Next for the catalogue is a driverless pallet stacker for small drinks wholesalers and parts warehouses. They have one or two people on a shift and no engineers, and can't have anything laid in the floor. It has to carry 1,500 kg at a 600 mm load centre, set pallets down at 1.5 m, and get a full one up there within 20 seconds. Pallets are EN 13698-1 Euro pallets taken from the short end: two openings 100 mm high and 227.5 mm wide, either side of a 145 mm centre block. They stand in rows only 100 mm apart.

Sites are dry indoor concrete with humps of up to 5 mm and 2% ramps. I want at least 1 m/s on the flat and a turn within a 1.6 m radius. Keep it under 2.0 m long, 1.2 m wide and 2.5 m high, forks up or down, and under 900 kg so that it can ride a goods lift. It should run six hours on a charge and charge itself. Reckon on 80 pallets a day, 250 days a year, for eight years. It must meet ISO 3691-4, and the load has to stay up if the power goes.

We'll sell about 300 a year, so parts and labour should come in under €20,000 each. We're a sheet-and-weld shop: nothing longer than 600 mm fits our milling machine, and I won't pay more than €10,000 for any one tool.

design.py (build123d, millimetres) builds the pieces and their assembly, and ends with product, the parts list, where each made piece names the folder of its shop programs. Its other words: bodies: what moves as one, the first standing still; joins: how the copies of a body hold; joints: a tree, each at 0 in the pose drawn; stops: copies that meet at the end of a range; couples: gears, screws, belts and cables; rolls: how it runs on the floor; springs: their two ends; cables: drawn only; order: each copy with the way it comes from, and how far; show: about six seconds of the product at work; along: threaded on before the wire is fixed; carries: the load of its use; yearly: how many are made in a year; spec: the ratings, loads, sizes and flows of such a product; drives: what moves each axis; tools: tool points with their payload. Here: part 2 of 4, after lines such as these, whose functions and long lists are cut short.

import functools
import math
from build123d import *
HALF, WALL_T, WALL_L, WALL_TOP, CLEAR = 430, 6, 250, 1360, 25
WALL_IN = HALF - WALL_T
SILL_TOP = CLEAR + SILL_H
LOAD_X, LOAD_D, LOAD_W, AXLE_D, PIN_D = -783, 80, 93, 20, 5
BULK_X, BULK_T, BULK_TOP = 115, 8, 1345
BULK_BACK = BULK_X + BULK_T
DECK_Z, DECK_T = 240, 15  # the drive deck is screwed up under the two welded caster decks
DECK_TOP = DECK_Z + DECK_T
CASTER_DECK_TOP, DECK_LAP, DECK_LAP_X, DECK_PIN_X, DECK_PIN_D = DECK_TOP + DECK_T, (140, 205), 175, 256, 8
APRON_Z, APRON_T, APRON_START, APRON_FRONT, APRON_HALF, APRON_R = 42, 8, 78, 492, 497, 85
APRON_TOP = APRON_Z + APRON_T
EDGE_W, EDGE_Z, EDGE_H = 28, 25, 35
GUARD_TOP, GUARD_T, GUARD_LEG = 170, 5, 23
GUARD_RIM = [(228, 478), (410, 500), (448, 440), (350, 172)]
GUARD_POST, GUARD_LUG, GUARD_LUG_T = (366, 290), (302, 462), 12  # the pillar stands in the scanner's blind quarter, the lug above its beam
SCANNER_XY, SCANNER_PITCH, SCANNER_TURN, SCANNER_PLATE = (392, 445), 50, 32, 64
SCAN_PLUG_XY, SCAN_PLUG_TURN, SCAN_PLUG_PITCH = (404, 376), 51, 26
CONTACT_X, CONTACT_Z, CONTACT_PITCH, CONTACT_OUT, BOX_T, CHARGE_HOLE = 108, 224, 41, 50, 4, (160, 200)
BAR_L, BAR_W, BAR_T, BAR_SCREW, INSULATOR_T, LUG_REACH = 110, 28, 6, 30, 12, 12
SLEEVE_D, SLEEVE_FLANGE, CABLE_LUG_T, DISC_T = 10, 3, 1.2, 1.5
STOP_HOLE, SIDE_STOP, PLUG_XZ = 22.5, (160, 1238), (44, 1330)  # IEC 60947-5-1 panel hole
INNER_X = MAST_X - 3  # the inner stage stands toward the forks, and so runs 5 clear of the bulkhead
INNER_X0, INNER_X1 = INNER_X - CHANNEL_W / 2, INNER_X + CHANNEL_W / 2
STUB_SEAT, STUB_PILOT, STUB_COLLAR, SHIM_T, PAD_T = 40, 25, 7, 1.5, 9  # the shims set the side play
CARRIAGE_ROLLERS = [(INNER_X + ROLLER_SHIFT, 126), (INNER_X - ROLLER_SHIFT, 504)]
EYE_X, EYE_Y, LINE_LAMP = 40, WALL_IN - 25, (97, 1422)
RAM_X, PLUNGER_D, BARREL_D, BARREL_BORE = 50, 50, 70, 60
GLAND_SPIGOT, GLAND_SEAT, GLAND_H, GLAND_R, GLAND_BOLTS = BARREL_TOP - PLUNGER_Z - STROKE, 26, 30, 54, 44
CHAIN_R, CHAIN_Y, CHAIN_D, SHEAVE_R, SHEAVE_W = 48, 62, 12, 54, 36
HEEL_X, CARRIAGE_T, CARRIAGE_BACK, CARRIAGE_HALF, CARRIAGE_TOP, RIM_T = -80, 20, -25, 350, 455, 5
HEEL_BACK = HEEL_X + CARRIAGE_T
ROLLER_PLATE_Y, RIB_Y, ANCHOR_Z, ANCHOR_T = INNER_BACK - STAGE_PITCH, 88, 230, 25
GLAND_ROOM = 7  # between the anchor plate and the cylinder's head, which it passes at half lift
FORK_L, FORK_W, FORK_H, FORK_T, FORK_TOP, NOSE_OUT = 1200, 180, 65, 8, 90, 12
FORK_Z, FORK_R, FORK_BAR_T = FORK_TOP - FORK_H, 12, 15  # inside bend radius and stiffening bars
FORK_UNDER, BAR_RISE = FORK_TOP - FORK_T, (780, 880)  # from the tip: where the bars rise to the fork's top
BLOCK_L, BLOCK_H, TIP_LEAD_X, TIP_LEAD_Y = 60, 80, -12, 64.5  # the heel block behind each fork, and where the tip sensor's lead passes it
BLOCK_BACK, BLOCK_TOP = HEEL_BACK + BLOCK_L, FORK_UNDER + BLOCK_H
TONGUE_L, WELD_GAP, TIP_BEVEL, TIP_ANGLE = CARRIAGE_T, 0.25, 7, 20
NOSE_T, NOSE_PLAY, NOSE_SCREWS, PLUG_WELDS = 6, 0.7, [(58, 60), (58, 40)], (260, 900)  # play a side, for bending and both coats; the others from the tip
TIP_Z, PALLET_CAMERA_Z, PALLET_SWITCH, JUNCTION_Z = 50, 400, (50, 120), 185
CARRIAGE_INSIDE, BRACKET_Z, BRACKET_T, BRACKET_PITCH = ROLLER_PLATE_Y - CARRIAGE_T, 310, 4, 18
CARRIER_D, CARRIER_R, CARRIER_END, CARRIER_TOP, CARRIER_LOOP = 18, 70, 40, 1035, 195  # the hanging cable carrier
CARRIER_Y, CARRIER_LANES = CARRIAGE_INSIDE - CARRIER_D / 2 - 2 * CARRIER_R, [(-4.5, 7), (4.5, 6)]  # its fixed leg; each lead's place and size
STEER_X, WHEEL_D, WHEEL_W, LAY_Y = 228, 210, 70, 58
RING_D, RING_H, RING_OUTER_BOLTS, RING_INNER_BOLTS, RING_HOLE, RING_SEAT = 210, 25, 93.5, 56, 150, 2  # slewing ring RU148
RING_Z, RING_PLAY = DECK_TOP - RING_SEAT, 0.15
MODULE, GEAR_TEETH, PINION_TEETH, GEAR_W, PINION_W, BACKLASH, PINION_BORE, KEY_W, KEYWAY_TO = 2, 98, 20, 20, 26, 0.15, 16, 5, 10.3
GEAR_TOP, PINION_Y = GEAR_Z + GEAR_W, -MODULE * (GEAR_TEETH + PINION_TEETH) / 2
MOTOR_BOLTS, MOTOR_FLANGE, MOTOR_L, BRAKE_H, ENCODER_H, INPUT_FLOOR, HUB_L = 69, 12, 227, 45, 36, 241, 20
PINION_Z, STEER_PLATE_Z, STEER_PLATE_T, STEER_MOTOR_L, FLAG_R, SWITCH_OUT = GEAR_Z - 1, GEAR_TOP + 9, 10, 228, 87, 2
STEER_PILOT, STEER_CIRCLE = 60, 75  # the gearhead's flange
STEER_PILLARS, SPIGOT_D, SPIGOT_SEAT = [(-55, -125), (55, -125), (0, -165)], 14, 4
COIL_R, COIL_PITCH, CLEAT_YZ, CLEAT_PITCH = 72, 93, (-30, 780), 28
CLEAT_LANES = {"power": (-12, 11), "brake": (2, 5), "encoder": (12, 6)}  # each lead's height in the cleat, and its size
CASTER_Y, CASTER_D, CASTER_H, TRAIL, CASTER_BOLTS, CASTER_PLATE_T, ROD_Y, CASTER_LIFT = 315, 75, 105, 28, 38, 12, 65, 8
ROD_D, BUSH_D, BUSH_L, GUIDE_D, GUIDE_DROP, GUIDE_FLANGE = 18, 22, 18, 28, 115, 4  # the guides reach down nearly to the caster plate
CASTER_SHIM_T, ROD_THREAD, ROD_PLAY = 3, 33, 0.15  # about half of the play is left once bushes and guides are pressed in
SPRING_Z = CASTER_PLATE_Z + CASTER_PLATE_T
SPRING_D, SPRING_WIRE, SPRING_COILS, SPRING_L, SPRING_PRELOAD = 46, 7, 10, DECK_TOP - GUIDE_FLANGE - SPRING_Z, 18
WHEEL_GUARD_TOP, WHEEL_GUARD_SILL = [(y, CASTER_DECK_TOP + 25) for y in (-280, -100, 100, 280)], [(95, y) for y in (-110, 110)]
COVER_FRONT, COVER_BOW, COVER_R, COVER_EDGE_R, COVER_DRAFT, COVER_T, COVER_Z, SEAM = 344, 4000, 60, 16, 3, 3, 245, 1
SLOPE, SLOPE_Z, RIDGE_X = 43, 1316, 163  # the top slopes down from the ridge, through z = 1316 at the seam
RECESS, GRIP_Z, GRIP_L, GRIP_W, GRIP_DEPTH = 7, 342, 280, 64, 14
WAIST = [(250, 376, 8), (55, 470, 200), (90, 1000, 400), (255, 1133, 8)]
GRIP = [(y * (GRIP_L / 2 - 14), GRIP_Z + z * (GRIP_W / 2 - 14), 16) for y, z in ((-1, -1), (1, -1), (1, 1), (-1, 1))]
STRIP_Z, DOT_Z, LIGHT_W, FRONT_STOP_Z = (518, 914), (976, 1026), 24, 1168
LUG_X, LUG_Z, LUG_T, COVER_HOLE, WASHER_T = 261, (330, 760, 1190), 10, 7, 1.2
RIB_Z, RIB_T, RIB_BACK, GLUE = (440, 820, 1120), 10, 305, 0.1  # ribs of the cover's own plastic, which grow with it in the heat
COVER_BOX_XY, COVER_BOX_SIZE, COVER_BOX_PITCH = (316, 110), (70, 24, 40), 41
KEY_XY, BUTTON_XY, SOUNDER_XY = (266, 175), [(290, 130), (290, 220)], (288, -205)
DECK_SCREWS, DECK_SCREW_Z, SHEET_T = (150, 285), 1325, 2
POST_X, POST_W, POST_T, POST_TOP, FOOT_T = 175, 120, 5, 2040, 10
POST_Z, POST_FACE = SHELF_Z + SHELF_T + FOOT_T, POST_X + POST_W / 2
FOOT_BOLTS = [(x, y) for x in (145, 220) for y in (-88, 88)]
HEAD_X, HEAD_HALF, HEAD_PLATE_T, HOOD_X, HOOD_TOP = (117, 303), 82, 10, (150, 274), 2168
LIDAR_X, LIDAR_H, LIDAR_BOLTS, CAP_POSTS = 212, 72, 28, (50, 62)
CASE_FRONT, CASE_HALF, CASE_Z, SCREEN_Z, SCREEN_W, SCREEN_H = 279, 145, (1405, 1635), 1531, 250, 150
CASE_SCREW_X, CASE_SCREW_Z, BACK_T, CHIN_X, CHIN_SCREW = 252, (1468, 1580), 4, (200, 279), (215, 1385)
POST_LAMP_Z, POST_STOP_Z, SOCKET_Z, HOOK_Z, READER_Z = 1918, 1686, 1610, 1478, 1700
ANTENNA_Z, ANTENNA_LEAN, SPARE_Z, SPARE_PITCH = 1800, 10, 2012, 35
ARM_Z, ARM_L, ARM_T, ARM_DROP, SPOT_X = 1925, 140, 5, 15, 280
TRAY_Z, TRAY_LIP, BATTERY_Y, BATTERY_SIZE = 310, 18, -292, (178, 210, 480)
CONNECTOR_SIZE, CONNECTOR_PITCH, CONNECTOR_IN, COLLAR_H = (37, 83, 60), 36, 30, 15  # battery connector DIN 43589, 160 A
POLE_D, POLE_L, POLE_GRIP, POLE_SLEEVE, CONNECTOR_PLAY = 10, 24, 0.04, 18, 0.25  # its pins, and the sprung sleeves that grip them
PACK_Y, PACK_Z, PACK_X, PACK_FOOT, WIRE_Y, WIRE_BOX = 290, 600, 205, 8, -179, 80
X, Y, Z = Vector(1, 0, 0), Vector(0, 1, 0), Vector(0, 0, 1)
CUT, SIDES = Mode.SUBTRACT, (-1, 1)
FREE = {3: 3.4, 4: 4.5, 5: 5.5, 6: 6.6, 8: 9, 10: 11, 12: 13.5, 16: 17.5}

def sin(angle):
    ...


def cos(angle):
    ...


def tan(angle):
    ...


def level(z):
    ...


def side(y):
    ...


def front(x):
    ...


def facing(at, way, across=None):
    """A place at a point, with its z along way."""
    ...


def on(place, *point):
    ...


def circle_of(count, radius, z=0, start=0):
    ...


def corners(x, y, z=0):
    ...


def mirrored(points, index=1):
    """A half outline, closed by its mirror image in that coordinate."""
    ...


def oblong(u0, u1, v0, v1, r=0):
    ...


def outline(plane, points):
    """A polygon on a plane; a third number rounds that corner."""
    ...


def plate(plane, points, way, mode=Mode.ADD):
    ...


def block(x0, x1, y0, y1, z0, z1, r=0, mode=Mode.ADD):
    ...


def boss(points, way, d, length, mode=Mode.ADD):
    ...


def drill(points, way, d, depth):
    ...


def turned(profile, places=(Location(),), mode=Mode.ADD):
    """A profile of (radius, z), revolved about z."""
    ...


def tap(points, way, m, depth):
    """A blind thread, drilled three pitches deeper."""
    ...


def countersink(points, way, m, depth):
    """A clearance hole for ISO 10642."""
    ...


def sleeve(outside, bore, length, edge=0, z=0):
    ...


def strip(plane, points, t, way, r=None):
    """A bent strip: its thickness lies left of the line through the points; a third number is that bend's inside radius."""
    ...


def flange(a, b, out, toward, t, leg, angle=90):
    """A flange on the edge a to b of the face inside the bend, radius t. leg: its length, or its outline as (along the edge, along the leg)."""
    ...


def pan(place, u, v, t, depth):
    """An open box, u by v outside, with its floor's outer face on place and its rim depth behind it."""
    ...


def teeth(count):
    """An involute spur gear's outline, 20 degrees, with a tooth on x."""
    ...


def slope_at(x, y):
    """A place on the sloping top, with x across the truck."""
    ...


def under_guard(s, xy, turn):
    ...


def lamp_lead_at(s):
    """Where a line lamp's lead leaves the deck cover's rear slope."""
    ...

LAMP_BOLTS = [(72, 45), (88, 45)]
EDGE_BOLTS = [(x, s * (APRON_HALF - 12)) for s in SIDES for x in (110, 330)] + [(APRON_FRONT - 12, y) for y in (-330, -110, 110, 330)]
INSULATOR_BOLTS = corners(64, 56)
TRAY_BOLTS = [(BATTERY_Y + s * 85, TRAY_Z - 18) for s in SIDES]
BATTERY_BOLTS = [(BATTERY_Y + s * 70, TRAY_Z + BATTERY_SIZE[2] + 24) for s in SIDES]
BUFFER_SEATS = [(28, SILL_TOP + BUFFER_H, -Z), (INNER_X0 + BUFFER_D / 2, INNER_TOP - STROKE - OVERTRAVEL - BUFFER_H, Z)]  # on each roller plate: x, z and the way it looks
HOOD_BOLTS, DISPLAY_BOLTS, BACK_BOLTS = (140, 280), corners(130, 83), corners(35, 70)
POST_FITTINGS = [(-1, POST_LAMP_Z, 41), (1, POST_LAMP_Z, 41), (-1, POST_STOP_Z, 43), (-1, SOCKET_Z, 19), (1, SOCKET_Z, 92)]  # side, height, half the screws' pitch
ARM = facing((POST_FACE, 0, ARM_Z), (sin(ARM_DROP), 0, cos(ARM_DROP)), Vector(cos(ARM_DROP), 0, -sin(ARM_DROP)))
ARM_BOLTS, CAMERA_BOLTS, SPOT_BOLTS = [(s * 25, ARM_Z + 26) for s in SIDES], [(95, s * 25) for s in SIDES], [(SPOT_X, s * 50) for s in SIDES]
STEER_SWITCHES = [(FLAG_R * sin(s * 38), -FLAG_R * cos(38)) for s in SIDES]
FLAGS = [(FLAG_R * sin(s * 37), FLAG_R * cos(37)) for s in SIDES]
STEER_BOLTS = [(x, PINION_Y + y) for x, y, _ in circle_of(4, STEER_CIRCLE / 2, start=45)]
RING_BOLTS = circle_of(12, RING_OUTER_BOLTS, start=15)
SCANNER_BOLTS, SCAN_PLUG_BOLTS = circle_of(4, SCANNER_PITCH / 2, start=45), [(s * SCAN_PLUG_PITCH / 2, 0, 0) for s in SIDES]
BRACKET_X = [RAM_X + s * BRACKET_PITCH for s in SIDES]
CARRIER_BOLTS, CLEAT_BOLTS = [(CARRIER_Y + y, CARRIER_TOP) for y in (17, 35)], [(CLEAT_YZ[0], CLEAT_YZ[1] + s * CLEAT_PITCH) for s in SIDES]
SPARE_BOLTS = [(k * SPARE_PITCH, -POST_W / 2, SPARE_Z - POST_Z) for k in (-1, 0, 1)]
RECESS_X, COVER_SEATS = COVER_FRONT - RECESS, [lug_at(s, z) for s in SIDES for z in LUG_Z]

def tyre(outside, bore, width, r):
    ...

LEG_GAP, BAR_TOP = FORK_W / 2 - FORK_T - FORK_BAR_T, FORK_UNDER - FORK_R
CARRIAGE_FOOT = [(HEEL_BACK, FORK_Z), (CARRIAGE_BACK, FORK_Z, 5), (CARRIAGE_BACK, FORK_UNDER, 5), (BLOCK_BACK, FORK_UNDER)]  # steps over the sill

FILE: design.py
def make_heel_block():
    """Backs the whole width of a fork's top, and hands its pull to the rib and the roller plate. y = 0 and z = 0 are its middle."""
    w, h = FORK_W / 2 - FORK_T, BLOCK_H / 2
    with BuildPart() as heel:
        block(HEEL_BACK, BLOCK_BACK, -w, w, -h, h)
        drill([(TIP_LEAD_X, -TIP_LEAD_Y, -h)], Z, 10, BLOCK_H)  # for the tip sensor's lead, behind the fork bar's welds
    return heel.part


def make_roller_plate():
    """Its lower buffer lands on the sill; the upper one stands on a shoulder, under the top tie."""
    (_, low, _), (_, shoulder, _) = BUFFER_SEATS
    high, nose, back = CARRIAGE_ROLLERS[1][1] + 32, INNER_X - 37, INNER_X + 33
    with BuildPart() as cheek:
        plate(side(0), CARRIAGE_FOOT + [(BLOCK_BACK + low - FORK_UNDER, low, 5), (back, low, 25), (back, high, 25), (nose, high, 25), (nose, shoulder, 2),
                                        (INNER_X0 - 2, shoulder), (INNER_X0 - 7, 340, 20), (HEEL_BACK, 340)], Y * CARRIAGE_T)
        drill([(x, 0, z) for x, z in CARRIAGE_ROLLERS], Y, STUB_PILOT, CARRIAGE_T)
        drill([(x, 0, BRACKET_Z) for x in BRACKET_X], Y, 5, CARRIAGE_T)
        for x, z, way in BUFFER_SEATS:
            tap([(x, CARRIAGE_T / 2, z)], -way, 6, 12)
    return cheek.part


def make_anchor_plate():
    x, a, b = RAM_X - CHAIN_R, CHAIN_Y - 20, CHAIN_Y + 20
    with BuildPart() as lugs:
        plate(level(ANCHOR_Z), mirrored([(HEEL_BACK, RIB_Y), (CARRIAGE_BACK, RIB_Y), (x + 19, b, 18), (x + 19, a + 2, 17), (-14, a - 6, 10)]), Z * ANCHOR_T)
        drill([(RAM_X, 0, ANCHOR_Z)], Z, 2 * (GLAND_R + GLAND_ROOM), ANCHOR_T)
        drill([(x, s * CHAIN_Y, ANCHOR_Z) for s in SIDES], Z, FREE[16], ANCHOR_T)
    return lugs.part


def make_fork(ground=True):
    """x = 0 is the tip of its nose. The ends of its webs are ground back to the nose, so that they glance off a pallet's block."""
    w = FORK_W / 2
    with BuildPart() as fork:
        strip(front(NOSE_OUT), mirrored([(w, FORK_Z), (w, FORK_TOP)], 0), FORK_T, X * (FORK_L - NOSE_OUT), FORK_R)
        block(FORK_L, FORK_L + TONGUE_L, -LEG_GAP, LEG_GAP, FORK_UNDER, FORK_TOP)
        window = LOAD_X - HEEL_X + FORK_L
        block(window - 36, window + 36, -50, 50, FORK_UNDER, FORK_TOP, 30, CUT)
        for s in SIDES:
            countersink([(x, s * w, z) for x, z in NOSE_SCREWS], -Y * s, 6, FORK_T)
            drill([(x, s * w, TIP_Z) for x in PLUG_WELDS], -Y * s, 10, FORK_T)
            if ground:
                plate(level(FORK_Z), [(NOSE_OUT, s * w), (NOSE_OUT, s * (w - TIP_BEVEL)), (NOSE_OUT + TIP_BEVEL / tan(TIP_ANGLE), s * w)], Z * FORK_H, CUT)
    return fork.part


BAR_END = FORK_L + CARRIAGE_BACK - HEEL_X


def fork_bar(s, ground=True):
    """Toward the root it rises to the fork's top, bevelled on the side s to clear the bend. It runs on through the carriage plate and under the heel block,
    and laps a rib or a roller plate. y = 0 is its middle."""
    face = s * FORK_BAR_T / 2
    with BuildPart() as bar:
        plate(side(-FORK_BAR_T / 2), [(130, BAR_TOP), (130, BAR_TOP - 20), (420, FORK_Z), (BAR_END, FORK_Z), (BAR_END, FORK_UNDER), (BAR_RISE[1], FORK_UNDER),
                                      (BAR_RISE[0], BAR_TOP)], Y * FORK_BAR_T)
        if ground:
            plate(front(BAR_RISE[0]), [(face, BAR_TOP), (face, FORK_UNDER), (face - s * FORK_R, FORK_UNDER)], X * (BAR_END - BAR_RISE[0]), CUT)
    return bar.part


def make_fork_bar():
    return fork_bar(-1)


def make_mirrored_fork_bar():
    return fork_bar(1)


def make_fork_nose():
    """It slides in with play, and its screws spring its legs out against the fork's webs."""
    w = FORK_W / 2 - FORK_T - NOSE_PLAY
    with BuildPart() as nose:
        strip(level(TIP_Z - 20), mirrored([(80, w), (0, w, NOSE_T)]), NOSE_T, Z * 40)
        drill([(0, 0, TIP_Z)], X, 18, NOSE_T)
        for s in SIDES:
            drill([(x, s * w, z) for x, z in NOSE_SCREWS], -Y * s, 6, NOSE_T)
    return nose.part


def barrel_sensor(d, wall, length):
    """A threaded sensor with its face on z = 0 and its lock nut behind a wall."""
    with BuildPart() as sensor:
        boss([(0, 0, 0)], Z, d, length)
        with BuildSketch(level(wall)):
            RegularPolygon(d / 2 + 2.5, 6, major_radius=False)
        extrude(amount=4)
    return sensor.part


def eared_box(w, h, depth, pitch, m):
    """A housing on z = 0, with a foot that takes two screws along x."""
    block(-pitch - m - 1, pitch + m + 1, -min(h / 2, 15), min(h / 2, 15), 0, 3, 3)
    block(-w / 2, w / 2, -h / 2, h / 2, 0, depth, 4)
    drill([(s * pitch, 0, 0) for s in SIDES], Z, FREE[m], 3)


def make_pallet_camera():
    with BuildPart() as camera:
        eared_box(104, 36, 22, 62, 5)
        block(-45, 45, -14, 14, -17, 0, 10)
        drill([(x, 0, -17) for x in (-28, 0, 28)], Z, 14, 2)
    return camera.part


def make_junction_box():
    with BuildPart() as box:
        eared_box(104, 56, 22, 62, 5)
    return box.part


def make_height_encoder():
    with BuildPart() as encoder:
        eared_box(WIRE_BOX, WIRE_BOX, WIRE_BOX, 50, 6)
        boss([(0, 0, WIRE_BOX)], Z, 12, 12)
    return encoder.part


def make_wire_eye():
    with BuildPart() as eye:
        turned([(0, -14), (5, -14), (5, 0), (3, 0), (3, 12), (0, 12)])
    return eye.part


WIRE_TOP = BRACKET_Z - 25


def make_wire_bracket():
    """Takes the height encoder's wire on the carriage."""
    with BuildPart() as bracket:
        strip(front(RAM_X - 26), [(-CARRIAGE_INSIDE, BRACKET_Z + 12), (-CARRIAGE_INSIDE, WIRE_TOP), (WIRE_Y + 14, WIRE_TOP)], BRACKET_T, X * 52)
        drill([(x, -CARRIAGE_INSIDE, BRACKET_Z) for x in BRACKET_X], Y, FREE[5], BRACKET_T)
        drill([(RAM_X, WIRE_Y, WIRE_TOP)], Z, 6, BRACKET_T)
    return bracket.part


def make_carrier_bracket():
    """Holds the cable carrier's fixed end off the bulkhead."""
    y = CARRIER_Y - CARRIER_D / 2 - BRACKET_T
    with BuildPart() as bracket:
        strip(level(CARRIER_TOP - CARRIER_END / 2), [(RAM_X - 28, y), (BULK_X, y), (BULK_X, CARRIER_BOLTS[-1][0] + 10)], BRACKET_T, Z * CARRIER_END)
        drill([(x, y, CARRIER_TOP) for x in BRACKET_X], Y, 5, BRACKET_T)
        drill([(BULK_X, u, z) for u, z in CARRIER_BOLTS], -X, FREE[5], BRACKET_T)
    return bracket.part


def make_carrier_end():
    with BuildPart() as end:
        eared_box(24, CARRIER_END, CARRIER_D, BRACKET_PITCH, 5)
        for x, d in CARRIER_LANES:
            drill([(x, -CARRIER_END / 2, CARRIER_D / 2)], Y, d, CARRIER_END)
    return end.part


# ---- Drive and steering; z = 0 is the floor for the gearbox's case and its upright shafts
def make_gearbox_case():
    axle = WHEEL_D / 2
    with BuildPart() as case:
        boss([(0, 0, WHEEL_D + 3)], Z, 140, RING_Z - WHEEL_D - 3)
        boss([(0, 0, RING_Z)], Z, 90, 7)
        boss([(0, LAY_Y, WHEEL_D + 3)], Z, 100, 25)
        boss([(0, 40, axle)], Y, 136, 45)
        plate(side(40), mirrored([(55, axle), (36, WHEEL_D + 3)], 0), Y * 45)
        drill([(0, 0, 217)], Z, 24.2, 45)
        drill([(0, 0, 262)], -Z, 32.2, 24.05)
        drill([(0, 0, 245.95)], Z, 40.2, 8.1)
        drill([(0, LAY_Y, 217)], Z, 95, 17)
        drill([(0, LAY_Y, 149)], Z, 18.2, 87)
        drill([(0, 47, axle)], Y, 123, 32)
        drill([(0, 40, axle)], Y, 40.2, 7)
        drill(circle_of(6, RING_INNER_BOLTS, RING_Z), -Z, 8, 18)
    return case.part


def make_gearbox_input():
    with BuildPart() as shaft:
        sleeve(40, 30, 8, z=246)  # the bearing that locates it in the case
        turned([(0, 218), (11.5, 218), (11.5, 234), (12, 234), (12, 238), (16, 238), (16, 262), (10.5, 262), (9.52, 261), (9.52, INPUT_FLOOR), (0, INPUT_FLOOR)])
        block(0, 12.3, -3, 3, INPUT_FLOOR, 262, mode=CUT)  # DIN 6885 keyway
    return shaft.part


def make_gearbox_layshaft():
    with BuildPart() as shaft:
        turned([(0, 150), (7, 150), (9, 165), (9, 218), (46, 218), (46, 233), (9, 233), (9, 235), (0, 235)])
    return shaft.part


def make_gearbox_output():
    with BuildPart() as shaft:
        turned([(0, 10), (25, 10), (25, 22), (55, 22), (55, 38), (20, 38), (20, 71), (44, 71), (46, 67.5), (60, 68), (60, 78), (0, 78)])
        drill(circle_of(5, 40, 22), Z, 10, 16)
    return shaft.part


def make_drive_hub():
    w = WHEEL_W / 2
    with BuildPart() as hub:
        turned([(25, 10), (76, 10, 4), (78, -w), (85, -w), (85, w), (78, w), (76, 22, 4), (25, 22)])
        drill(circle_of(5, 40, 10), Z, FREE[10], 12)
    return hub.part


def make_drive_tyre():
    return tyre(WHEEL_D, 170, WHEEL_W, 8)


def make_slewing_outer():
    with BuildPart() as ring:
        sleeve(RING_D, 148.6, RING_H, 0.6)
        drill(RING_BOLTS, Z, FREE[8], RING_H)
        drill([(x, y, RING_H) for x, y, _ in RING_BOLTS], -Z, 14, 9)
    return ring.part


def make_slewing_inner():
    with BuildPart() as ring:
        sleeve(148, 90, RING_H)
        drill(circle_of(12, RING_INNER_BOLTS), Z, FREE[8], RING_H)
    return ring.part


def make_ring_gear():
    with BuildPart() as gear:
        extrude(teeth(GEAR_TEETH), GEAR_W, dir=Z)
        turned([(0, -7), (44.5, -7), (44.98, -6.5), (44.98, -3), (70, -3), (70, 0), (0, 0)])  # pilot for the slewing ring
        turned([(0, -7), (35, -7), (35, GEAR_W - 1), (36, GEAR_W), (0, GEAR_W)], mode=CUT)  # seat for the motor's spigot
        countersink(circle_of(6, RING_INNER_BOLTS, GEAR_W), -Z, 8, GEAR_W + 3)
        tap(circle_of(4, MOTOR_BOLTS, GEAR_W, 45) + [(x, y, GEAR_W) for x, y in FLAGS], -Z, 6, 12)
    return gear.part


def make_pinion():
    with BuildPart() as gear:
        extrude(teeth(PINION_TEETH), PINION_W, dir=Z)
        turned([(0, 0), (PINION_BORE / 2, 0), (PINION_BORE / 2, PINION_W - 0.5), (PINION_BORE / 2 + 0.5, PINION_W), (0, PINION_W)], mode=CUT)
        block(0, KEYWAY_TO, -KEY_W / 2, KEY_W / 2, 0, PINION_W, mode=CUT)  # DIN 6885 keyway
    return gear.part


def make_steering_plate():
    """The seats of the gearhead and of the pillars are bored from one zero."""
    with BuildPart() as mount:
        plate(level(0), mirrored([(74, -50, 6), (74, -140, 12), (20, -179, 12)], 0), Z * STEER_PLATE_T)
        drill([(0, 0, 0)], Z, 158, STEER_PLATE_T)
        drill([(0, PINION_Y, 0)], Z, STEER_PILOT, STEER_PLATE_T)
        drill([(x, y, 0) for x, y in STEER_PILLARS], Z, SPIGOT_D, SPIGOT_SEAT)
        for d, spots in ((FREE[5], STEER_BOLTS), (FREE[8], STEER_PILLARS), (8, STEER_SWITCHES)):
            drill([(x, y, 0) for x, y in spots], Z, d, STEER_PLATE_T)
    return mount.part


def make_steering_pillar():
    """A spigot at each end locates the steering plate on the deck. z = 0 is its middle."""
    half, r = (STEER_PLATE_Z - DECK_TOP) / 2, SPIGOT_D / 2 - 0.015
    end = half + SPIGOT_SEAT - 0.5
    with BuildPart() as pillar:
        turned(mirrored([(FREE[8] / 2, end), (r - 0.5, end), (r, end - 0.5), (r, half), (9.5, half), (10, half - 0.5)]))
    return pillar.part


def make_steering_motor():
    pilot = STEER_PILOT / 2 - 0.015
    with BuildPart() as motor:
        turned([(0, -8), (pilot - 1, -8), (pilot, -7), (pilot, 0), (0, 0)])
        block(-35, 35, -35, 35, 0, 12, 6)
        boss([(0, 0, 12)], Z, 60, 78)
        block(-30, 30, -30, 30, 90, STEER_MOTOR_L, 7)
        drill([(0, 0, -8)], Z, 25.2, 38)
        drill(circle_of(4, STEER_CIRCLE / 2, start=45), Z, 5, 10)
    return motor.part


def make_steering_shaft():
    r = PINION_BORE / 2 - 0.01
    with BuildPart() as shaft:
        turned([(0, 0.5), (r - 0.5, 0.5), (r, 1), (r, PINION_W), (12.5, PINION_W), (12.5, 69), (0, 69)])
        block(0, KEYWAY_TO - 0.3, 0.015 - KEY_W / 2, KEY_W / 2 - 0.015, 2, PINION_W - 2)  # key 5 x 5 x 22
        drill([(0, 0, 0.5)], Z, 5, 13)
    return shaft.part


def make_motor_stator():
    with BuildPart() as stator:
        turned([(10.1, -5), (34, -5), (34.98, -4), (34.98, 0), (76, 0), (76, MOTOR_FLANGE), (60, MOTOR_FLANGE), (60, MOTOR_L), (10.1, MOTOR_L), (10.1, MOTOR_L - 15),
                (36, MOTOR_L - 15), (36, 27), (10.1, 27)])
        for z in range(35, 156, 15):
            turned(oblong(55, 60, z, z + 8), mode=CUT)
        block(-25, 25, 50, 80, MOTOR_L - 58, MOTOR_L - 6, 4)
        drill(circle_of(4, MOTOR_BOLTS, 0, 45), Z, FREE[6], MOTOR_FLANGE)
        drill(circle_of(3, 54, MOTOR_L, 30), -Z, 5, 12)
    return stator.part


HUB_Z = MOTOR_L + 1


def make_motor_rotor():
    """Its shaft ends 2 mm above the floor of the gearbox's bore. The brake's hub sits on a key, between a shoulder and a circlip."""
    end, top = INPUT_FLOOR + 2 - GEAR_TOP, MOTOR_L + BRAKE_H
    with BuildPart() as rotor:
        turned([(0, end), (8.5, end), (9.5, end + 1), (9.5, -15), (10, -15), (10, 30), (35, 30), (35, MOTOR_L - 18), (10, MOTOR_L - 18), (10, HUB_Z), (9.5, HUB_Z),
                (9.5, top - 6), (8.5, top - 5), (5, top - 5), (5, top + 25), (0, top + 25)])
        turned(oblong(9, 10, HUB_Z + HUB_L, HUB_Z + HUB_L + 1.3), mode=CUT)  # DIN 471 groove
        for z in (end + 2, HUB_Z + 2):
            block(0, 12, -2.985, 2.985, z, z + 16)  # key 6 x 6 x 16
    return rotor.part


def make_brake():
    with BuildPart() as brake:
        turned([(17, 0), (60, 0), (60, 6), (48, 6), (48, BRAKE_H), (17, BRAKE_H), (17, 14), (42, 14), (42, 6), (17, 6)])
        drill(circle_of(3, 54, 0, 30), Z, FREE[5], 6)
        drill(circle_of(2, 35, BRAKE_H), -Z, 4, 10)
    return brake.part


def make_brake_hub():
    """The keyed hub with its friction disc, drawn released; the spline between the two is left out"""
    with BuildPart() as hub:
        turned([(9.52, 0), (16, 0), (16, 5.2), (40, 5.2), (40, 12.8), (16, 12.8), (16, HUB_L), (9.52, HUB_L)])
        block(0, 12.3, -3, 3, 0, HUB_L, mode=CUT)  # DIN 6885 keyway
    return hub.part


def make_circlip():
    with BuildPart() as clip:
        sleeve(24, 18, 1.2)
        block(-13, 0, -1.5, 1.5, 0, 1.2, mode=CUT)
    return clip.part


def make_cable_cleat():
    with BuildPart() as cleat:
        eared_box(44, 24, 45, CLEAT_PITCH, 5)
        for x, d in CLEAT_LANES.values():
            drill([(x, -12, STEER_X - COIL_R - BULK_BACK)], Y, d, 24)
    return cleat.part


def make_motor_encoder():
    with BuildPart() as encoder:
        turned([(5.2, 0), (41, 0), (41, 3), (29, 3), (29, ENCODER_H, 3), (0, ENCODER_H), (0, 28), (5.2, 28)])
        drill(circle_of(2, 35), Z, FREE[4], 3)
    return encoder.part


def make_wheel_guard():
    """Shuts the room under the bulkhead toward the mast."""
    x, low = BULK_X - SHEET_T, SILL_TOP + 2 * SHEET_T
    notch = [(156, low), (156, low + 38, 10), (188, low + 38, 10), (188, low)]  # for the hose and the height encoder's lead
    with BuildPart() as guard:
        plate(front(x), mirrored(notch + [(ROLLER_PLATE_Y, low, 5), (ROLLER_PLATE_Y, WHEEL_GUARD_TOP[0][1] + 10, 5)], 0), X * SHEET_T)
        flange((x, -130, low), (x, 130, low), -Z, -X, SHEET_T, 23)
        drill([(x, y, z) for y, z in WHEEL_GUARD_TOP], X, FREE[6], SHEET_T)
        drill([(x, *TRAY_BOLTS[1])], X, FREE[10], SHEET_T)  # clears the tip of the battery tray's screw
        drill([(u, y, SILL_TOP) for u, y in WHEEL_GUARD_SILL], Z, FREE[6], SHEET_T)
    return guard.part


# ---- Sprung casters; z = 0 is the floor for the caster's own parts
def make_caster_top():
    with BuildPart() as top:
        block(-50, 50, -50, 50, CASTER_H - 5, CASTER_H, 10)
        boss([(0, 0, 88.3)], Z, 60, 11.7)
        drill(corners(CASTER_BOLTS, CASTER_BOLTS, CASTER_H), -Z, FREE[8], 5)
    return top.part


def make_caster_fork():
    with BuildPart() as fork:
        turned([(0, 82), (36, 82), (36, 97), (30.3, 97), (30.3, 88), (0, 88)])
        for s in SIDES:
            plate(side(s * 21), [(24, 82), (-24, 82), (-TRAIL - 16, 24, 12), (-TRAIL + 14, 24, 12)], Y * (s * 5))
        boss([(-TRAIL, -29, CASTER_D / 2)], Y, 12, 58)
    return fork.part


def make_caster_wheel():
    return tyre(CASTER_D, 12.2, 40, 4)


def make_caster_shim():
    """Taken out when the drive tyre has worn by its thickness, so that the wheel keeps its load and the caster its travel."""
    with BuildPart() as shim:
        block(-50, 50, -50, 50, 0, CASTER_SHIM_T, 10)
        drill(corners(CASTER_BOLTS, CASTER_BOLTS), Z, FREE[8], CASTER_SHIM_T)
    return shim.part


def make_caster_plate():
    with BuildPart() as base:
        block(-50, 50, -ROD_Y - 23, ROD_Y + 23, 0, CASTER_PLATE_T, 15)
        drill(corners(CASTER_BOLTS, CASTER_BOLTS), Z, 8, CASTER_PLATE_T)
        drill([(0, s * ROD_Y, 0) for s in SIDES], Z, FREE[10], CASTER_PLATE_T)
    return base.part

def make_caster_rod():
    """Its shoulder meets the guide at full spring travel. The long screw in its top draws it up against the spring."""
    top, shoulder, big, r = CASTER_DECK_TOP - SPRING_Z, DECK_TOP - GUIDE_DROP - CASTER_LIFT - SPRING_Z, GUIDE_D / 2, (ROD_D - ROD_PLAY) / 2
    with BuildPart() as rod:
        turned([(0, 0), (big - 0.5, 0), (big, 0.5), (big, shoulder), (r, shoulder), (r, top - 0.5), (r - 0.5, top), (0, top)])
        tap([(0, 0, 0)], Z, 10, 18)
        tap([(0, 0, top)], -Z, 10, ROD_THREAD)
    return rod.part


def make_caster_guide():
    """Pressed into the caster deck from below; the spring bears on its flange. z = 0 is the deck's underside."""
    r, seat, rim, low, top = GUIDE_D / 2, BUSH_D / 2, SPRING_D / 2 + 1, -GUIDE_DROP, DECK_T - 0.5
    with BuildPart() as guide:
        turned([(seat + 0.5, low), (r - 0.5, low), (r, low + 0.5), (r, -GUIDE_FLANGE), (rim, -GUIDE_FLANGE), (rim, 0), (r + 0.02, 0), (r + 0.02, top - 1), (r - 0.5, top),
                (seat + 0.5, top), (seat, top - 0.5), (seat, top - 0.5 - BUSH_L), (seat - 1, top - 0.5 - BUSH_L), (seat - 1, low + 0.5 + BUSH_L),
                (seat, low + 0.5 + BUSH_L),
                (seat, low + 0.5)])
    return guide.part


def make_caster_spring():
    with BuildPart() as spring:
        sleeve(SPRING_D, SPRING_D - 2 * SPRING_WIRE, SPRING_L)
    return spring.part


# ---- Bumper, scanners and charging contacts
def make_safety_edge():
    def ring(grow, z):
        return outline(level(z), mirrored([(APRON_START, APRON_HALF + grow), (APRON_FRONT + grow, APRON_HALF + grow, APRON_R + grow)]))

    with BuildPart() as edge:
        extrude(ring(EDGE_W, EDGE_Z), EDGE_H, dir=Z)
        fillet([e for e in edge.edges() if e.center().X > APRON_START + 1 and e.bounding_box().size.Z < 1], 14)
        extrude(ring(-24, EDGE_Z), EDGE_H, dir=Z, mode=CUT)
        extrude(ring(0.5, APRON_Z), EDGE_H, dir=Z, mode=CUT)
        extrude(ring(0.5, APRON_Z - 10), EDGE_H, dir=-Z, mode=CUT)
        drill([(x, y, APRON_Z) for x, y in EDGE_BOLTS], -Z, 6, 10)
    return edge.part


def scanner_guard(s):
    rim, z = [Vector(x, s * y, GUARD_TOP - GUARD_T) for x, y in GUARD_RIM], GUARD_TOP - GUARD_T
    with BuildPart() as guard:
        plate(level(z), [(p.X, p.Y) for p in rim] + [(344, s * GUARD_RIM[-1][1]), (328, s * (HALF + 2), 62), (GUARD_RIM[0][0], s * (HALF + 2))], Z * GUARD_T)
        for a, b in zip(rim, rim[1:]):
            along = (b - a).normalized()
            flange(a + along, b - along, Z.cross(along) * s, -Z, GUARD_T, GUARD_LEG)
        drill([(x, s * y, z) for x, y in (GUARD_POST, GUARD_LUG)], Z, FREE[8], GUARD_T)
        drill([on(under_guard(s, SCANNER_XY, SCANNER_TURN), *p) for p in SCANNER_BOLTS], Z, FREE[5], GUARD_T)
        drill([on(under_guard(s, SCAN_PLUG_XY, SCAN_PLUG_TURN), *p) for p in SCAN_PLUG_BOLTS], Z, FREE[4], GUARD_T)
    return guard.part


def make_near_guard():
    return scanner_guard(-1)


def make_far_guard():
    return scanner_guard(1)


def pillar(d, length, m):
    with BuildPart() as post:
        sleeve(d, 0, length, 0.5)
        tap([(0, 0, 0)], Z, m, 2 * m + 2)
        tap([(0, 0, length)], -Z, m, 2 * m + 2)
    return post.part


def make_guard_pillar():
    return pillar(25, GUARD_TOP - GUARD_T - APRON_TOP, 8)


def make_safety_scanner():
    with BuildPart() as scanner:
        turned([(0, 0), (42, 0), (42, -42, 3), (37, -42), (31, -72), (34, -72), (34, -80, 3), (0, -80)])
        drill(SCANNER_BOLTS, -Z, 5, 10)
    return scanner.part


def make_scanner_plate():
    h = SCANNER_PLATE / 2
    with BuildPart() as top:
        block(-h, h, -h, h, 0, SHEET_T, 5)
        drill(SCANNER_BOLTS, Z, FREE[5], SHEET_T)
    return top.part


def make_scanner_plug():
    """Parts the scanner's lead when the guard comes off."""
    with BuildPart() as socket:
        block(-19, 19, -10, 10, -22, 0, 3)
        drill(SCAN_PLUG_BOLTS, -Z, 4, 8)
    return socket.part


BAR_BOLTS = [(s * BAR_SCREW, k * CONTACT_PITCH, 0) for k in (-1, 0, 1) for s in SIDES]


def make_contact_plate():
    with BuildPart() as insulator:
        block(-74, 74, -66, 66, 0, INSULATOR_T, 6)
        drill(INSULATOR_BOLTS, Z, FREE[4], INSULATOR_T)
        drill(BAR_BOLTS, Z, SLEEVE_D, INSULATOR_T)
    return insulator.part


def make_contact_bar():
    with BuildPart() as bar:
        block(-BAR_L / 2, BAR_L / 2, -BAR_W / 2, BAR_W / 2, 0, BAR_T, 2)
        countersink([(s * BAR_SCREW, 0, BAR_T) for s in SIDES], -Z, 6, BAR_T)
    return bar.part


def make_contact_sleeve():
    """Bar, sleeve and lug are clamped metal on metal, so the insulator carries no contact pressure."""
    bore, r = FREE[6] / 2, SLEEVE_D / 2 - 0.1
    with BuildPart() as post:
        turned([(bore, -SLEEVE_FLANGE), (8, -SLEEVE_FLANGE), (8, 0), (r, 0), (r, INSULATOR_T - 0.3), (r - 0.3, INSULATOR_T), (bore, INSULATOR_T)])
    return post.part


def make_cable_lug():
    with BuildPart() as lug:
        block(-LUG_REACH - 4, 6, -6, 6, 0, CABLE_LUG_T, 5)
        boss([(-LUG_REACH, 0, 0)], Z, 7, 12)
        drill([(0, 0, 0)], Z, 6.4, CABLE_LUG_T)
    return lug.part


# ---- Front cover: vacuum-formed along x, its wall the difference of two bodies
@functools.cache
def cover_body(inset, back=0, low=COVER_Z):
    """The cover's form, inset from its outer face; it runs on behind the seam and down to low."""
    start, stop = WALL_L - 40, WALL_L + 120
    wide = lambda x: HALF - (x - WALL_L) * tan(COVER_DRAFT) - inset / cos(COVER_DRAFT)
    top = Plane(slope_at(WALL_L, 0)).offset(-inset)
    with BuildPart() as form:
        with BuildSketch(level(low)) as plan:
            Polygon(*mirrored([(start, -wide(start)), (stop, -wide(stop))]), align=None)
            with Locations(Pos(COVER_FRONT - COVER_BOW, 0) * Rot(0, 0, 180)):
                Circle(COVER_BOW - inset, mode=Mode.INTERSECT)
            fillet([v for v in plan.vertices() if v.X > WALL_L], COVER_R - inset)
        extrude(amount=WALL_TOP + 40 - low)
        split(bisect_by=top, keep=Keep.BOTTOM)
        deck = max(form.faces().filter_by(GeomType.PLANE), key=lambda f: f.normal_at().dot(top.z_dir))
        fillet([e for e in deck.edges() if e.center().X > start + 1], COVER_EDGE_R - inset)
        for points, x, spread, depth, blend in ((mirrored(WAIST, 0), 320, 3, RECESS, 20), (GRIP, 316, 0.7, RECESS + GRIP_DEPTH, 7)):
            skin, recess = form.part.shell(), hollow(points, x, spread, depth, inset, blend)
            add(recess, mode=CUT)
            fillet([e for e in form.edges(Select.LAST) if max(shell.distance_to(e @ 0.5) for shell in (skin, recess.shell())) < 0.01], blend - inset)
        split(bisect_by=front(WALL_L - back), keep=Keep.TOP)
    return form.part


def hollow(points, x, spread, depth, inset, blend):
    """A recess whose floor follows the bow, and whose walls open by spread from the outline at x."""
    grow, run = inset * math.hypot(1, spread) + 1, COVER_FRONT + 4 - x
    with BuildPart() as recess:
        for step in (0, run):
            with BuildSketch(front(x + step)):
                add(outline(Plane.XY, points))
                offset(amount=grow + step * spread)
        loft(ruled=True)
        with Locations(Pos(COVER_FRONT - COVER_BOW, 0, 700) * Rot(0, 0, 180)):
            Cylinder(COVER_BOW - depth - inset, 1400, mode=CUT)
        fillet(min(recess.faces().filter_by(GeomType.CYLINDER), key=lambda f: f.normal_at().X).edges(), blend + inset)
    return recess.part


GRILLE = [on(slope_at(*SOUNDER_XY), 12 * (k - 4.5), 12 * row, 0) for k in range(10) for row in (-1, 0, 1)]
SOUNDER_BOLTS = [on(slope_at(*SOUNDER_XY), s * 70, 0, 0) for s in SIDES]
INTO_SLOPE = Vector(-sin(SLOPE), 0, -cos(SLOPE))
PANEL_DEVICES = [slope_at(*xy) for xy in (KEY_XY, *BUTTON_XY)]


def light_slot(x, z0, z1, w):
    with BuildSketch(front(x)) as slot:
        with Locations((0, (z0 + z1) / 2)):
            SlotOverall(z1 - z0 - LIGHT_W + w, w, rotation=90)
    return slot.sketch


def make_front_cover():
    with BuildPart() as cover:
        add(cover_body(0, -SEAM))
        add(cover_body(COVER_T, 10, COVER_Z - 10), mode=CUT)
        for span in (STRIP_Z, DOT_Z):
            extrude(light_slot(COVER_FRONT, *span, LIGHT_W), -20, mode=CUT)
        drill([(COVER_FRONT, 0, FRONT_STOP_Z)], -X, STOP_HOLE, 20)
        for d, spots in ((STOP_HOLE, [p.position for p in PANEL_DEVICES]), (6, GRILLE), (FREE[4], SOUNDER_BOLTS)):
            drill([p - INTO_SLOPE for p in spots], INTO_SLOPE, d, COVER_T + 2)
        for seat in COVER_SEATS:
            drill([on(seat, 0, 0, 1)], seat.position - on(seat, 0, 0, 1), COVER_HOLE, COVER_T + 2)  # wide, for the cover's growth with heat
    return cover.part


LENS_BACK, LENS_FLANGE = RECESS_X - COVER_T - GLUE - 3, 3


def make_light_lens():
    with BuildPart() as lens:
        plate(front(LENS_BACK), oblong(-20, 20, STRIP_Z[0] - 10, DOT_Z[1] + 10, 6), X * LENS_FLANGE)
        for span in (STRIP_Z, DOT_Z):
            extrude(light_slot(LENS_BACK + LENS_FLANGE, *span, LIGHT_W - 1), 7)
    return lens.part


def make_cover_rib():
    """Bonded to the recess's floor and, at its ends, to the bow; it takes a blow on the stop button."""
    bow = Pos(COVER_FRONT - COVER_BOW, 0) * Rot(0, 0, 180)
    with BuildPart() as rib:
        for inset, near, far in ((RECESS + COVER_T, 0, 365), (COVER_T, 325, 365)):
            with BuildSketch() as plan:
                for s in SIDES:
                    Polygon(*oblong(RIB_BACK, COVER_FRONT, *sorted((s * near, s * far))), align=None)
                with Locations(bow):
                    Circle(COVER_BOW - inset - GLUE, mode=Mode.INTERSECT)
            extrude(plan.sketch, RIB_T, dir=Z)
        block(LENS_BACK - 7, COVER_FRONT, -25, 25, 0, RIB_T, 4, CUT)
        drill([(COVER_BOX_XY[0], COVER_BOX_XY[1] + s * COVER_BOX_PITCH, 0) for s in SIDES], Z, 4, RIB_T)
    return rib.part


def make_cover_box():
    with BuildPart() as box:
        eared_box(*COVER_BOX_SIZE, COVER_BOX_PITCH, 4)
    return box.part


def make_led_strip():
    with BuildPart() as leds:
        block(LENS_BACK - 5, LENS_BACK, -6, 6, STRIP_Z[0], DOT_Z[1])
    return leds.part


def make_sounder():
    with BuildPart() as sounder:
        block(-78, 78, -22, 22, -28, 0, 8)
        block(-60, 60, -17, 17, -4, 0, 8, CUT)
        drill([(s * 70, 0, 0) for s in SIDES], -Z, 4, 10)
    return sounder.part


def mushroom(z):
    turned([(0, z), (15, z), (15, z + 8), (11, z + 9), (11, z + 16), (20, z + 19), (20, z + 28, 4), (0, z + 31)])


def make_stop_button():
    with BuildPart() as button:
        mushroom(0)
        boss([(0, 0, 0)], -Z, 22, 18)
    return button.part


def make_push_button():
    with BuildPart() as button:
        turned([(0, -18), (11, -18), (11, 0), (15, 0), (14, 7), (11, 7), (11, 9), (0, 10)])
    return button.part


def make_key_switch():
    with BuildPart() as switch:
        turned([(0, -18), (11, -18), (11, 0), (15, 0), (14, 12), (0, 12)])
        plate(side(-2), [(-4, 12), (4, 12), (12, 20, 4), (12, 38, 8), (-12, 38, 8), (-12, 20, 4)], Y * 4)
    return switch.part


def make_contact_block():
    with BuildPart() as contacts:
        boss([(0, 0, 0)], -Z, 30, 8)
        block(-15, 15, -18, 18, -40, -8, 2)
        drill([(0, 0, 0)], -Z, 22, 17)
    return contacts.part


def deck_cover(s):
    ridge, end = slope_at(RIDGE_X, 0).position, slope_at(WALL_L - 0.5, 0).position
    inner, outer, down = POST_W / 2 + 3, WALL_IN - 1 - 2 * SHEET_T, Vector(cos(SLOPE), 0, -sin(SLOPE))
    knee = ridge.Z - (RIDGE_X - BULK_BACK)
    with BuildPart() as deck:
        strip(side(s * inner), [(end.X, end.Z), (ridge.X, ridge.Z, 10), (BULK_BACK, knee), (BULK_BACK, POST_Z + 11)], SHEET_T, Y * (s * (outer - inner)))
        a, b = (p + Y * (s * outer) + INTO_SLOPE * SHEET_T for p in (ridge + down * 14, end - down * 2))
        span = (b - a).length
        flange(a, b, Y * s, INTO_SLOPE, SHEET_T, [(0, 0), (span, 0), (span, 16), (20, 52), (-11, 52), (-11, 8)])
        drill([(BULK_BACK, s * y, DECK_SCREW_Z) for y in DECK_SCREWS], X, 6.4, SHEET_T)
        drill([lamp_lead_at(s).position], X - Z, 12, SHEET_T + 1)
    return deck.part


def make_near_deck_cover():
    return deck_cover(-1)


def make_far_deck_cover():
    return deck_cover(1)


def make_line_lamp(s):
    """It throws a red warning line on the floor beside the truck."""
    x, z, y = LINE_LAMP[0], LINE_LAMP[1] - WALL_TOP, s * (HALF - 44)
    with BuildPart() as lamp:
        turned([(0, 0), (30, 0), (38, 10), (38, 44), (33, 44), (33, 40), (0, 40)], [facing((x, y, z), Y * s)])
        plate(side(y + s * 40), oblong(x - 27, x + 27, z - 10, z + 10, 9), Y * (s * 6))
        block(64, 96, s * (WALL_IN - 51), s * (WALL_IN - 6), 0, 4, 3)
        block(76, 94, s * (WALL_IN - 26), s * (WALL_IN - 8), 4, z - 25)
        drill([(u, s * (WALL_IN - v), 0) for u, v in LAMP_BOLTS], Z, FREE[5], 4)
    return lamp.part


# ---- Post and head
def make_post():
    h, top = POST_W / 2, POST_TOP - POST_Z
    with BuildPart() as post:
        block(-h, h, -h, h, 0, top, 2 * POST_T)
        block(POST_T - h, h - POST_T, POST_T - h, h - POST_T, 0, top, POST_T, CUT)
        for s, z, pitch in POST_FITTINGS:
            drill([(0, s * h, z - POST_Z)], -Y * s, 14, POST_T)
            drill([(0, s * h, z - POST_Z + k * pitch) for k in SIDES], -Y * s, 4, POST_T)
        for s in SIDES:
            drill([(CHIN_SCREW[0] - POST_X, s * h, CHIN_SCREW[1] - POST_Z)], -Y * s, 4, POST_T)
        drill([(k * 15, -h, HOOK_Z - POST_Z) for k in SIDES], Y, 4, POST_T)
        drill([(0, -h, ANTENNA_Z - POST_Z)], Y, 10, POST_T)  # M10 x 1
        drill(SPARE_BOLTS, Y, 5, POST_T)  # for an optional bracket; screws keep the dirt out
        drill([(h, y, z - POST_Z) for y, z in ARM_BOLTS + [(u, SCREEN_Z + v) for u, v, _ in BACK_BOLTS]], -X, 5, POST_T)
        drill([(h, 0, READER_Z - POST_Z + k * 33) for k in SIDES], -X, 4, POST_T)
        drill([(h, 0, z - POST_Z) for z in (SCREEN_Z, READER_Z, ARM_Z - 30)], -X, 16, POST_T)
    return post.part


def make_post_foot():
    with BuildPart() as foot:
        block(POST_X - 63, POST_X + 70, -110, 110, POST_Z - FOOT_T, POST_Z, 6)
        drill([(POST_X, 0, POST_Z)], -Z, 90, FOOT_T)
        drill([(x, y, POST_Z) for x, y in FOOT_BOLTS], -Z, FREE[10], FOOT_T)
    return foot.part


def make_head_plate():
    with BuildPart() as head:
        block(HEAD_X[0] - 4, HEAD_X[1], -HEAD_HALF, HEAD_HALF, POST_TOP, POST_TOP + HEAD_PLATE_T, 3)
        drill([(POST_X, 0, POST_TOP)], Z, 80, HEAD_PLATE_T)
        drill([(x, y, POST_TOP) for x, y in SPOT_BOLTS], Z, 5, HEAD_PLATE_T)
        drill([(SPOT_X, 0, POST_TOP)], Z, 12, HEAD_PLATE_T)
        for s in SIDES:
            tap([(x, s * HEAD_HALF, POST_TOP + HEAD_PLATE_T / 2) for x in HOOD_BOLTS], -Y * s, 4, 9)
    return head.part


def make_hood():
    z, w, (x0, x1) = HOOD_TOP - SHEET_T, HEAD_HALF - SHEET_T, HOOD_X
    drop = z - SHEET_T - POST_TOP
    with BuildPart() as hood:
        block(x0, x1, -w, w, z, HOOD_TOP)
        for s, x in zip(SIDES, HOOD_X):
            flange((x, 0.5 - w, z), (x, w - 0.5, z), X * s, -Z, SHEET_T, 116, 76)
            flange((x0 + 0.5, s * w, z), (x1 - 0.5, s * w, z), Y * s, -Z, SHEET_T,
                   [(0, 0), (x1 - x0 - 1, 0), (x1 - x0 + 30, drop - 14), (x1 - x0 + 30, drop, 2), (-31, drop, 2), (-31, drop - 14)])
            drill([(u, s * HEAD_HALF, POST_TOP + HEAD_PLATE_T / 2) for u in HOOD_BOLTS], Y * s, FREE[4], SHEET_T)
            drill([(LIDAR_X + 16 * (k - 2) + 8 * (row % 2), s * HEAD_HALF, HOOD_TOP - 28 - 14 * row) for row in range(4) for k in range(5 - row % 2)], Y * s, 7, SHEET_T)
        drill([(LIDAR_X + u, v, z) for u, v, _ in corners(LIDAR_BOLTS, LIDAR_BOLTS) + corners(*CAP_POSTS)], Z, FREE[4], SHEET_T)
        drill([(LIDAR_X, 0, z)], Z, 20, SHEET_T)
    return hood.part


def make_lidar():
    with BuildPart() as lidar:
        block(-38, 38, -38, 38, 0, 16, 8)
        turned([(0, 16), (36, 16), (36, 24), (33, 26), (33, 60), (36, 62), (36, LIDAR_H, 3), (0, LIDAR_H)])
        drill(corners(LIDAR_BOLTS, LIDAR_BOLTS), Z, 4, 10)
    return lidar.part


def make_cap_pillar():
    return pillar(10, LIDAR_H + 6, 4)


def make_lidar_cap():
    with BuildPart() as cap:
        block(-68, 68, -80, 80, 0, 4, 12)
        drill(corners(*CAP_POSTS), Z, FREE[4], 4)
    return cap.part


def make_display_back():
    w = CASE_HALF - SHEET_T
    with BuildPart() as back:
        strip(level(CASE_Z[0] + 8), mirrored([(CASE_SCREW_X + 10, w), (POST_FACE, w)]), BACK_T, Z * (CASE_Z[1] - CASE_Z[0] - 16))
        drill([(POST_FACE, u, SCREEN_Z + v) for u, v, _ in BACK_BOLTS], X, FREE[5], BACK_T)
        drill([(POST_FACE, 0, SCREEN_Z)], X, 30, BACK_T)
        for s in SIDES:
            drill([(CASE_SCREW_X, s * w, z) for z in CASE_SCREW_Z], -Y * s, 4, BACK_T)
    return back.part


def make_display_case():
    with BuildPart() as case:
        pan(facing((CASE_FRONT, 0, sum(CASE_Z) / 2), X), 2 * CASE_HALF, CASE_Z[1] - CASE_Z[0], SHEET_T, CASE_FRONT - POST_FACE - 0.5)
        plate(front(CASE_FRONT), oblong(-120, 120, SCREEN_Z - 74, SCREEN_Z + 74, 3), -X * SHEET_T, CUT)
        drill([(CASE_FRONT, u, SCREEN_Z + v) for u, v, _ in DISPLAY_BOLTS], -X, FREE[4], SHEET_T)
        for s in SIDES:
            drill([(CASE_SCREW_X, s * CASE_HALF, z) for z in CASE_SCREW_Z], -Y * s, FREE[4], SHEET_T)
    return case.part


def make_display():
    with BuildPart() as display:
        block(-138, 138, -91, 91, 0, 8, 8)
        block(-119, 119, -73, 73, -26, 0, 3)
        block(-SCREEN_W / 2 - 1.5, SCREEN_W / 2 + 1.5, -SCREEN_H / 2 - 1.5, SCREEN_H / 2 + 1.5, 6, 8, mode=CUT)
        drill(DISPLAY_BOLTS, Z, 4, 7)
    return display.part


def make_screen():
    with BuildPart() as screen:
        block(-SCREEN_W / 2, SCREEN_W / 2, -SCREEN_H / 2, SCREEN_H / 2, 6, 7.5)
    return screen.part


def make_chin():
    """Closes the deck's joint under the display."""
    w, (x0, x1) = POST_W / 2 + SHEET_T, CHIN_X
    over = lambda x: (x, slope_at(x, 0).position.Z + 2)
    low = over(x1 - 6)[1]
    with BuildPart() as chin:
        strip(level(low), mirrored([(x0, -w), (x1, -w)]), SHEET_T, Z * (CASE_Z[0] - 0.5 - low))
        plate(side(-w), [over(x0), (x0, low), over(x1 - 6)], Y * (2 * w), CUT)
        drill([(CHIN_SCREW[0], -w, CHIN_SCREW[1])], Y, FREE[4], 2 * w)
    return chin.part


def make_camera_arm():
    tip = on(ARM, ARM_L, 0, 0)
    with BuildPart() as arm:
        strip(side(-40), [(POST_FACE, ARM_Z + 46), (POST_FACE, ARM_Z), (tip.X, tip.Z)], ARM_T, Y * 80)
        drill([(POST_FACE, y, z) for y, z in ARM_BOLTS], X, FREE[5], ARM_T)
        drill([on(ARM, x, y, 0) for x, y in CAMERA_BOLTS], on(ARM, 0, 0, 1) - ARM.position, FREE[4], ARM_T)
    return arm.part


def make_obstacle_camera():
    with BuildPart() as camera:
        block(55, ARM_L - 2, -45, 45, -36, 0, 6)
        drill([(ARM_L - 2, y, -18) for y in (-25, 0, 25)], -X, 14, 2)
        drill([(x, y, 0) for x, y in CAMERA_BOLTS], -Z, 4, 10)
    return camera.part


def make_spot_lamp():
    with BuildPart() as lamp:
        block(-12, 12, -59, 59, -5, 0, 6)
        block(-6, 10, -10, 10, -45, -5)
        turned([(0, -30), (20, -30), (30, -15), (30, 38), (26, 38), (26, 34), (0, 40)], [facing((36, 0, -56), (cos(40), 0, -sin(40)))])
        drill([(x - SPOT_X, y, 0) for x, y in SPOT_BOLTS], -Z, FREE[5], 5)
    return lamp.part


def make_status_lamp():
    with BuildPart() as lamp:
        block(-47, 47, -12, 12, 0, 3, 8)
        turned([(0, 0), (35, 0), (35, 10), (30, 22, 14), (0, 26)])
        drill([(s * POST_FITTINGS[0][2], 0, 0) for s in SIDES], Z, FREE[4], 3)
    return lamp.part


def make_antenna():
    with BuildPart() as antenna:
        turned([(0, -POST_T), (5, -POST_T), (5, 0), (8, 0), (8, 20, 2), (0, 20)])
        turned([(0, 0), (5, 0), (4, 85, 3), (0, 85)], [facing((0, 0, 13), Y)])
    return antenna.part


def make_stop_box():
    with BuildPart() as box:
        eared_box(72, 72, 16, POST_FITTINGS[2][2], 4)
    return box.part


def make_box_button():
    with BuildPart() as button:
        mushroom(16)
    return button.part


def make_pendant_socket():
    with BuildPart() as socket:
        eared_box(28, 34, 8, POST_FITTINGS[3][2], 4)
        boss([(0, 0, 8)], Z, 20, 26)
    return socket.part


def make_pendant():
    with BuildPart() as pendant:
        eared_box(170, 64, 34, POST_FITTINGS[4][2], 4)
        boss([(x, y, 34) for x in (-45, -10, 25) for y in (-14, 14)], Z, 18, 3)
    return pendant.part


def make_cable_hook():
    with BuildPart() as hook:
        strip(front(-24), [(0, 12), (0, -18), (22, -18), (22, -2)], SHEET_T, X * 48)
        drill([(k * 15, 0, 0) for k in SIDES], Y, FREE[4], SHEET_T)
    return hook.part


def make_card_reader():
    with BuildPart() as reader:
        eared_box(54, 40, 22, 33, 4)
    return reader.part


# ---- Battery, power pack and panel
def make_battery_tray():
    """Its lip keeps the unscrewed battery until that is lifted by its handles."""
    w, lip = BATTERY_SIZE[1] / 2, BULK_BACK + BATTERY_SIZE[0] + 5
    with BuildPart() as tray:
        strip(side(BATTERY_Y - w), [(lip, TRAY_Z + TRAY_LIP), (lip, TRAY_Z), (BULK_BACK, TRAY_Z), (BULK_BACK, TRAY_Z - 30)], 4, Y * (2 * w))
        drill([(BULK_BACK, y, z) for y, z in TRAY_BOLTS], X, FREE[8], 4)
    return tray.part


CONNECTOR = Pos(BULK_BACK + 125, BATTERY_Y - 26, TRAY_Z + BATTERY_SIZE[2])
POLES = [(0, s * CONNECTOR_PITCH / 2, COLLAR_H - CONNECTOR_IN) for s in SIDES]
CHARGE_POLES = [(BULK_BACK + x, BATTERY_Y + BATTERY_SIZE[1] / 2, 700) for x in (15, 27, 39)]
BMS_PLUG, ENABLE_PLUG = ((BULK_BACK + 160, BATTERY_Y + y, TRAY_Z + BATTERY_SIZE[2]) for y in (35, 65))


def make_battery():
    """Its only output is the touch-proof socket in its top."""
    (d, w, h), x, (u, v, _) = BATTERY_SIZE, BULK_BACK, CONNECTOR_SIZE
    with BuildPart() as battery:
        block(x, x + d, BATTERY_Y - w / 2, BATTERY_Y + w / 2, TRAY_Z, TRAY_Z + h, 12)
        block(x, x + 4, BATTERY_Y - 85, BATTERY_Y + 85, TRAY_Z + h, TRAY_Z + h + 38)
        for s in SIDES:
            strip(side(BATTERY_Y + s * 92 - 6), [(x + 30, TRAY_Z + h), (x + 30, TRAY_Z + h + 32), (x + d - 30, TRAY_Z + h + 32), (x + d - 30, TRAY_Z + h)], 8, Y * 12)
        plate(Plane(CONNECTOR), oblong(-u / 2 - 4, u / 2 + 4, -v / 2 - 4, v / 2 + 4, 10), Z * COLLAR_H)
        plate(Plane(CONNECTOR).offset(COLLAR_H), oblong(-u / 2, u / 2, -v / 2, v / 2, 6), -Z * CONNECTOR_IN, CUT)
        sleeves = [on(CONNECTOR, *pole) for pole in POLES]
        boss(sleeves, Z, POLE_SLEEVE, POLE_L)
        drill(sleeves, Z, POLE_D - POLE_GRIP, POLE_L)
        boss([BMS_PLUG, ENABLE_PLUG], Z, 14, 14)
        drill([(x, y, z) for y, z in BATTERY_BOLTS], X, FREE[8], 4)
    return battery.part


def make_battery_plug():
    """Pulled up by its handle, it parts both poles. Its two pins stand shrouded in its nose."""
    u, v, h = CONNECTOR_SIZE[0] - 2 * CONNECTOR_PLAY, CONNECTOR_SIZE[1] - 2 * CONNECTOR_PLAY, CONNECTOR_SIZE[2]
    with BuildPart() as body:
        block(-u / 2, u / 2, -v / 2, v / 2, COLLAR_H - CONNECTOR_IN, h, 6)
        chamfer(body.edges().group_by(Axis.Z)[0], 1)
        rim, pin = POLE_SLEEVE / 2 + CONNECTOR_PLAY, POLE_D / 2
        turned([(0, 0), (rim, 0), (rim, POLE_L + 1), (pin, POLE_L + 1), (pin, 4), (pin - 1, 3), (0, 3)], [Pos(*pole) for pole in POLES], CUT)
        block(0, u / 2 + 30, -v / 2 + 2, v / 2 - 2, h - 14, h - 2, 10)
        block(u / 2, u / 2 + 22, -v / 2 + 9, v / 2 - 9, h - 14, h - 2, 5, CUT)
    return body.part
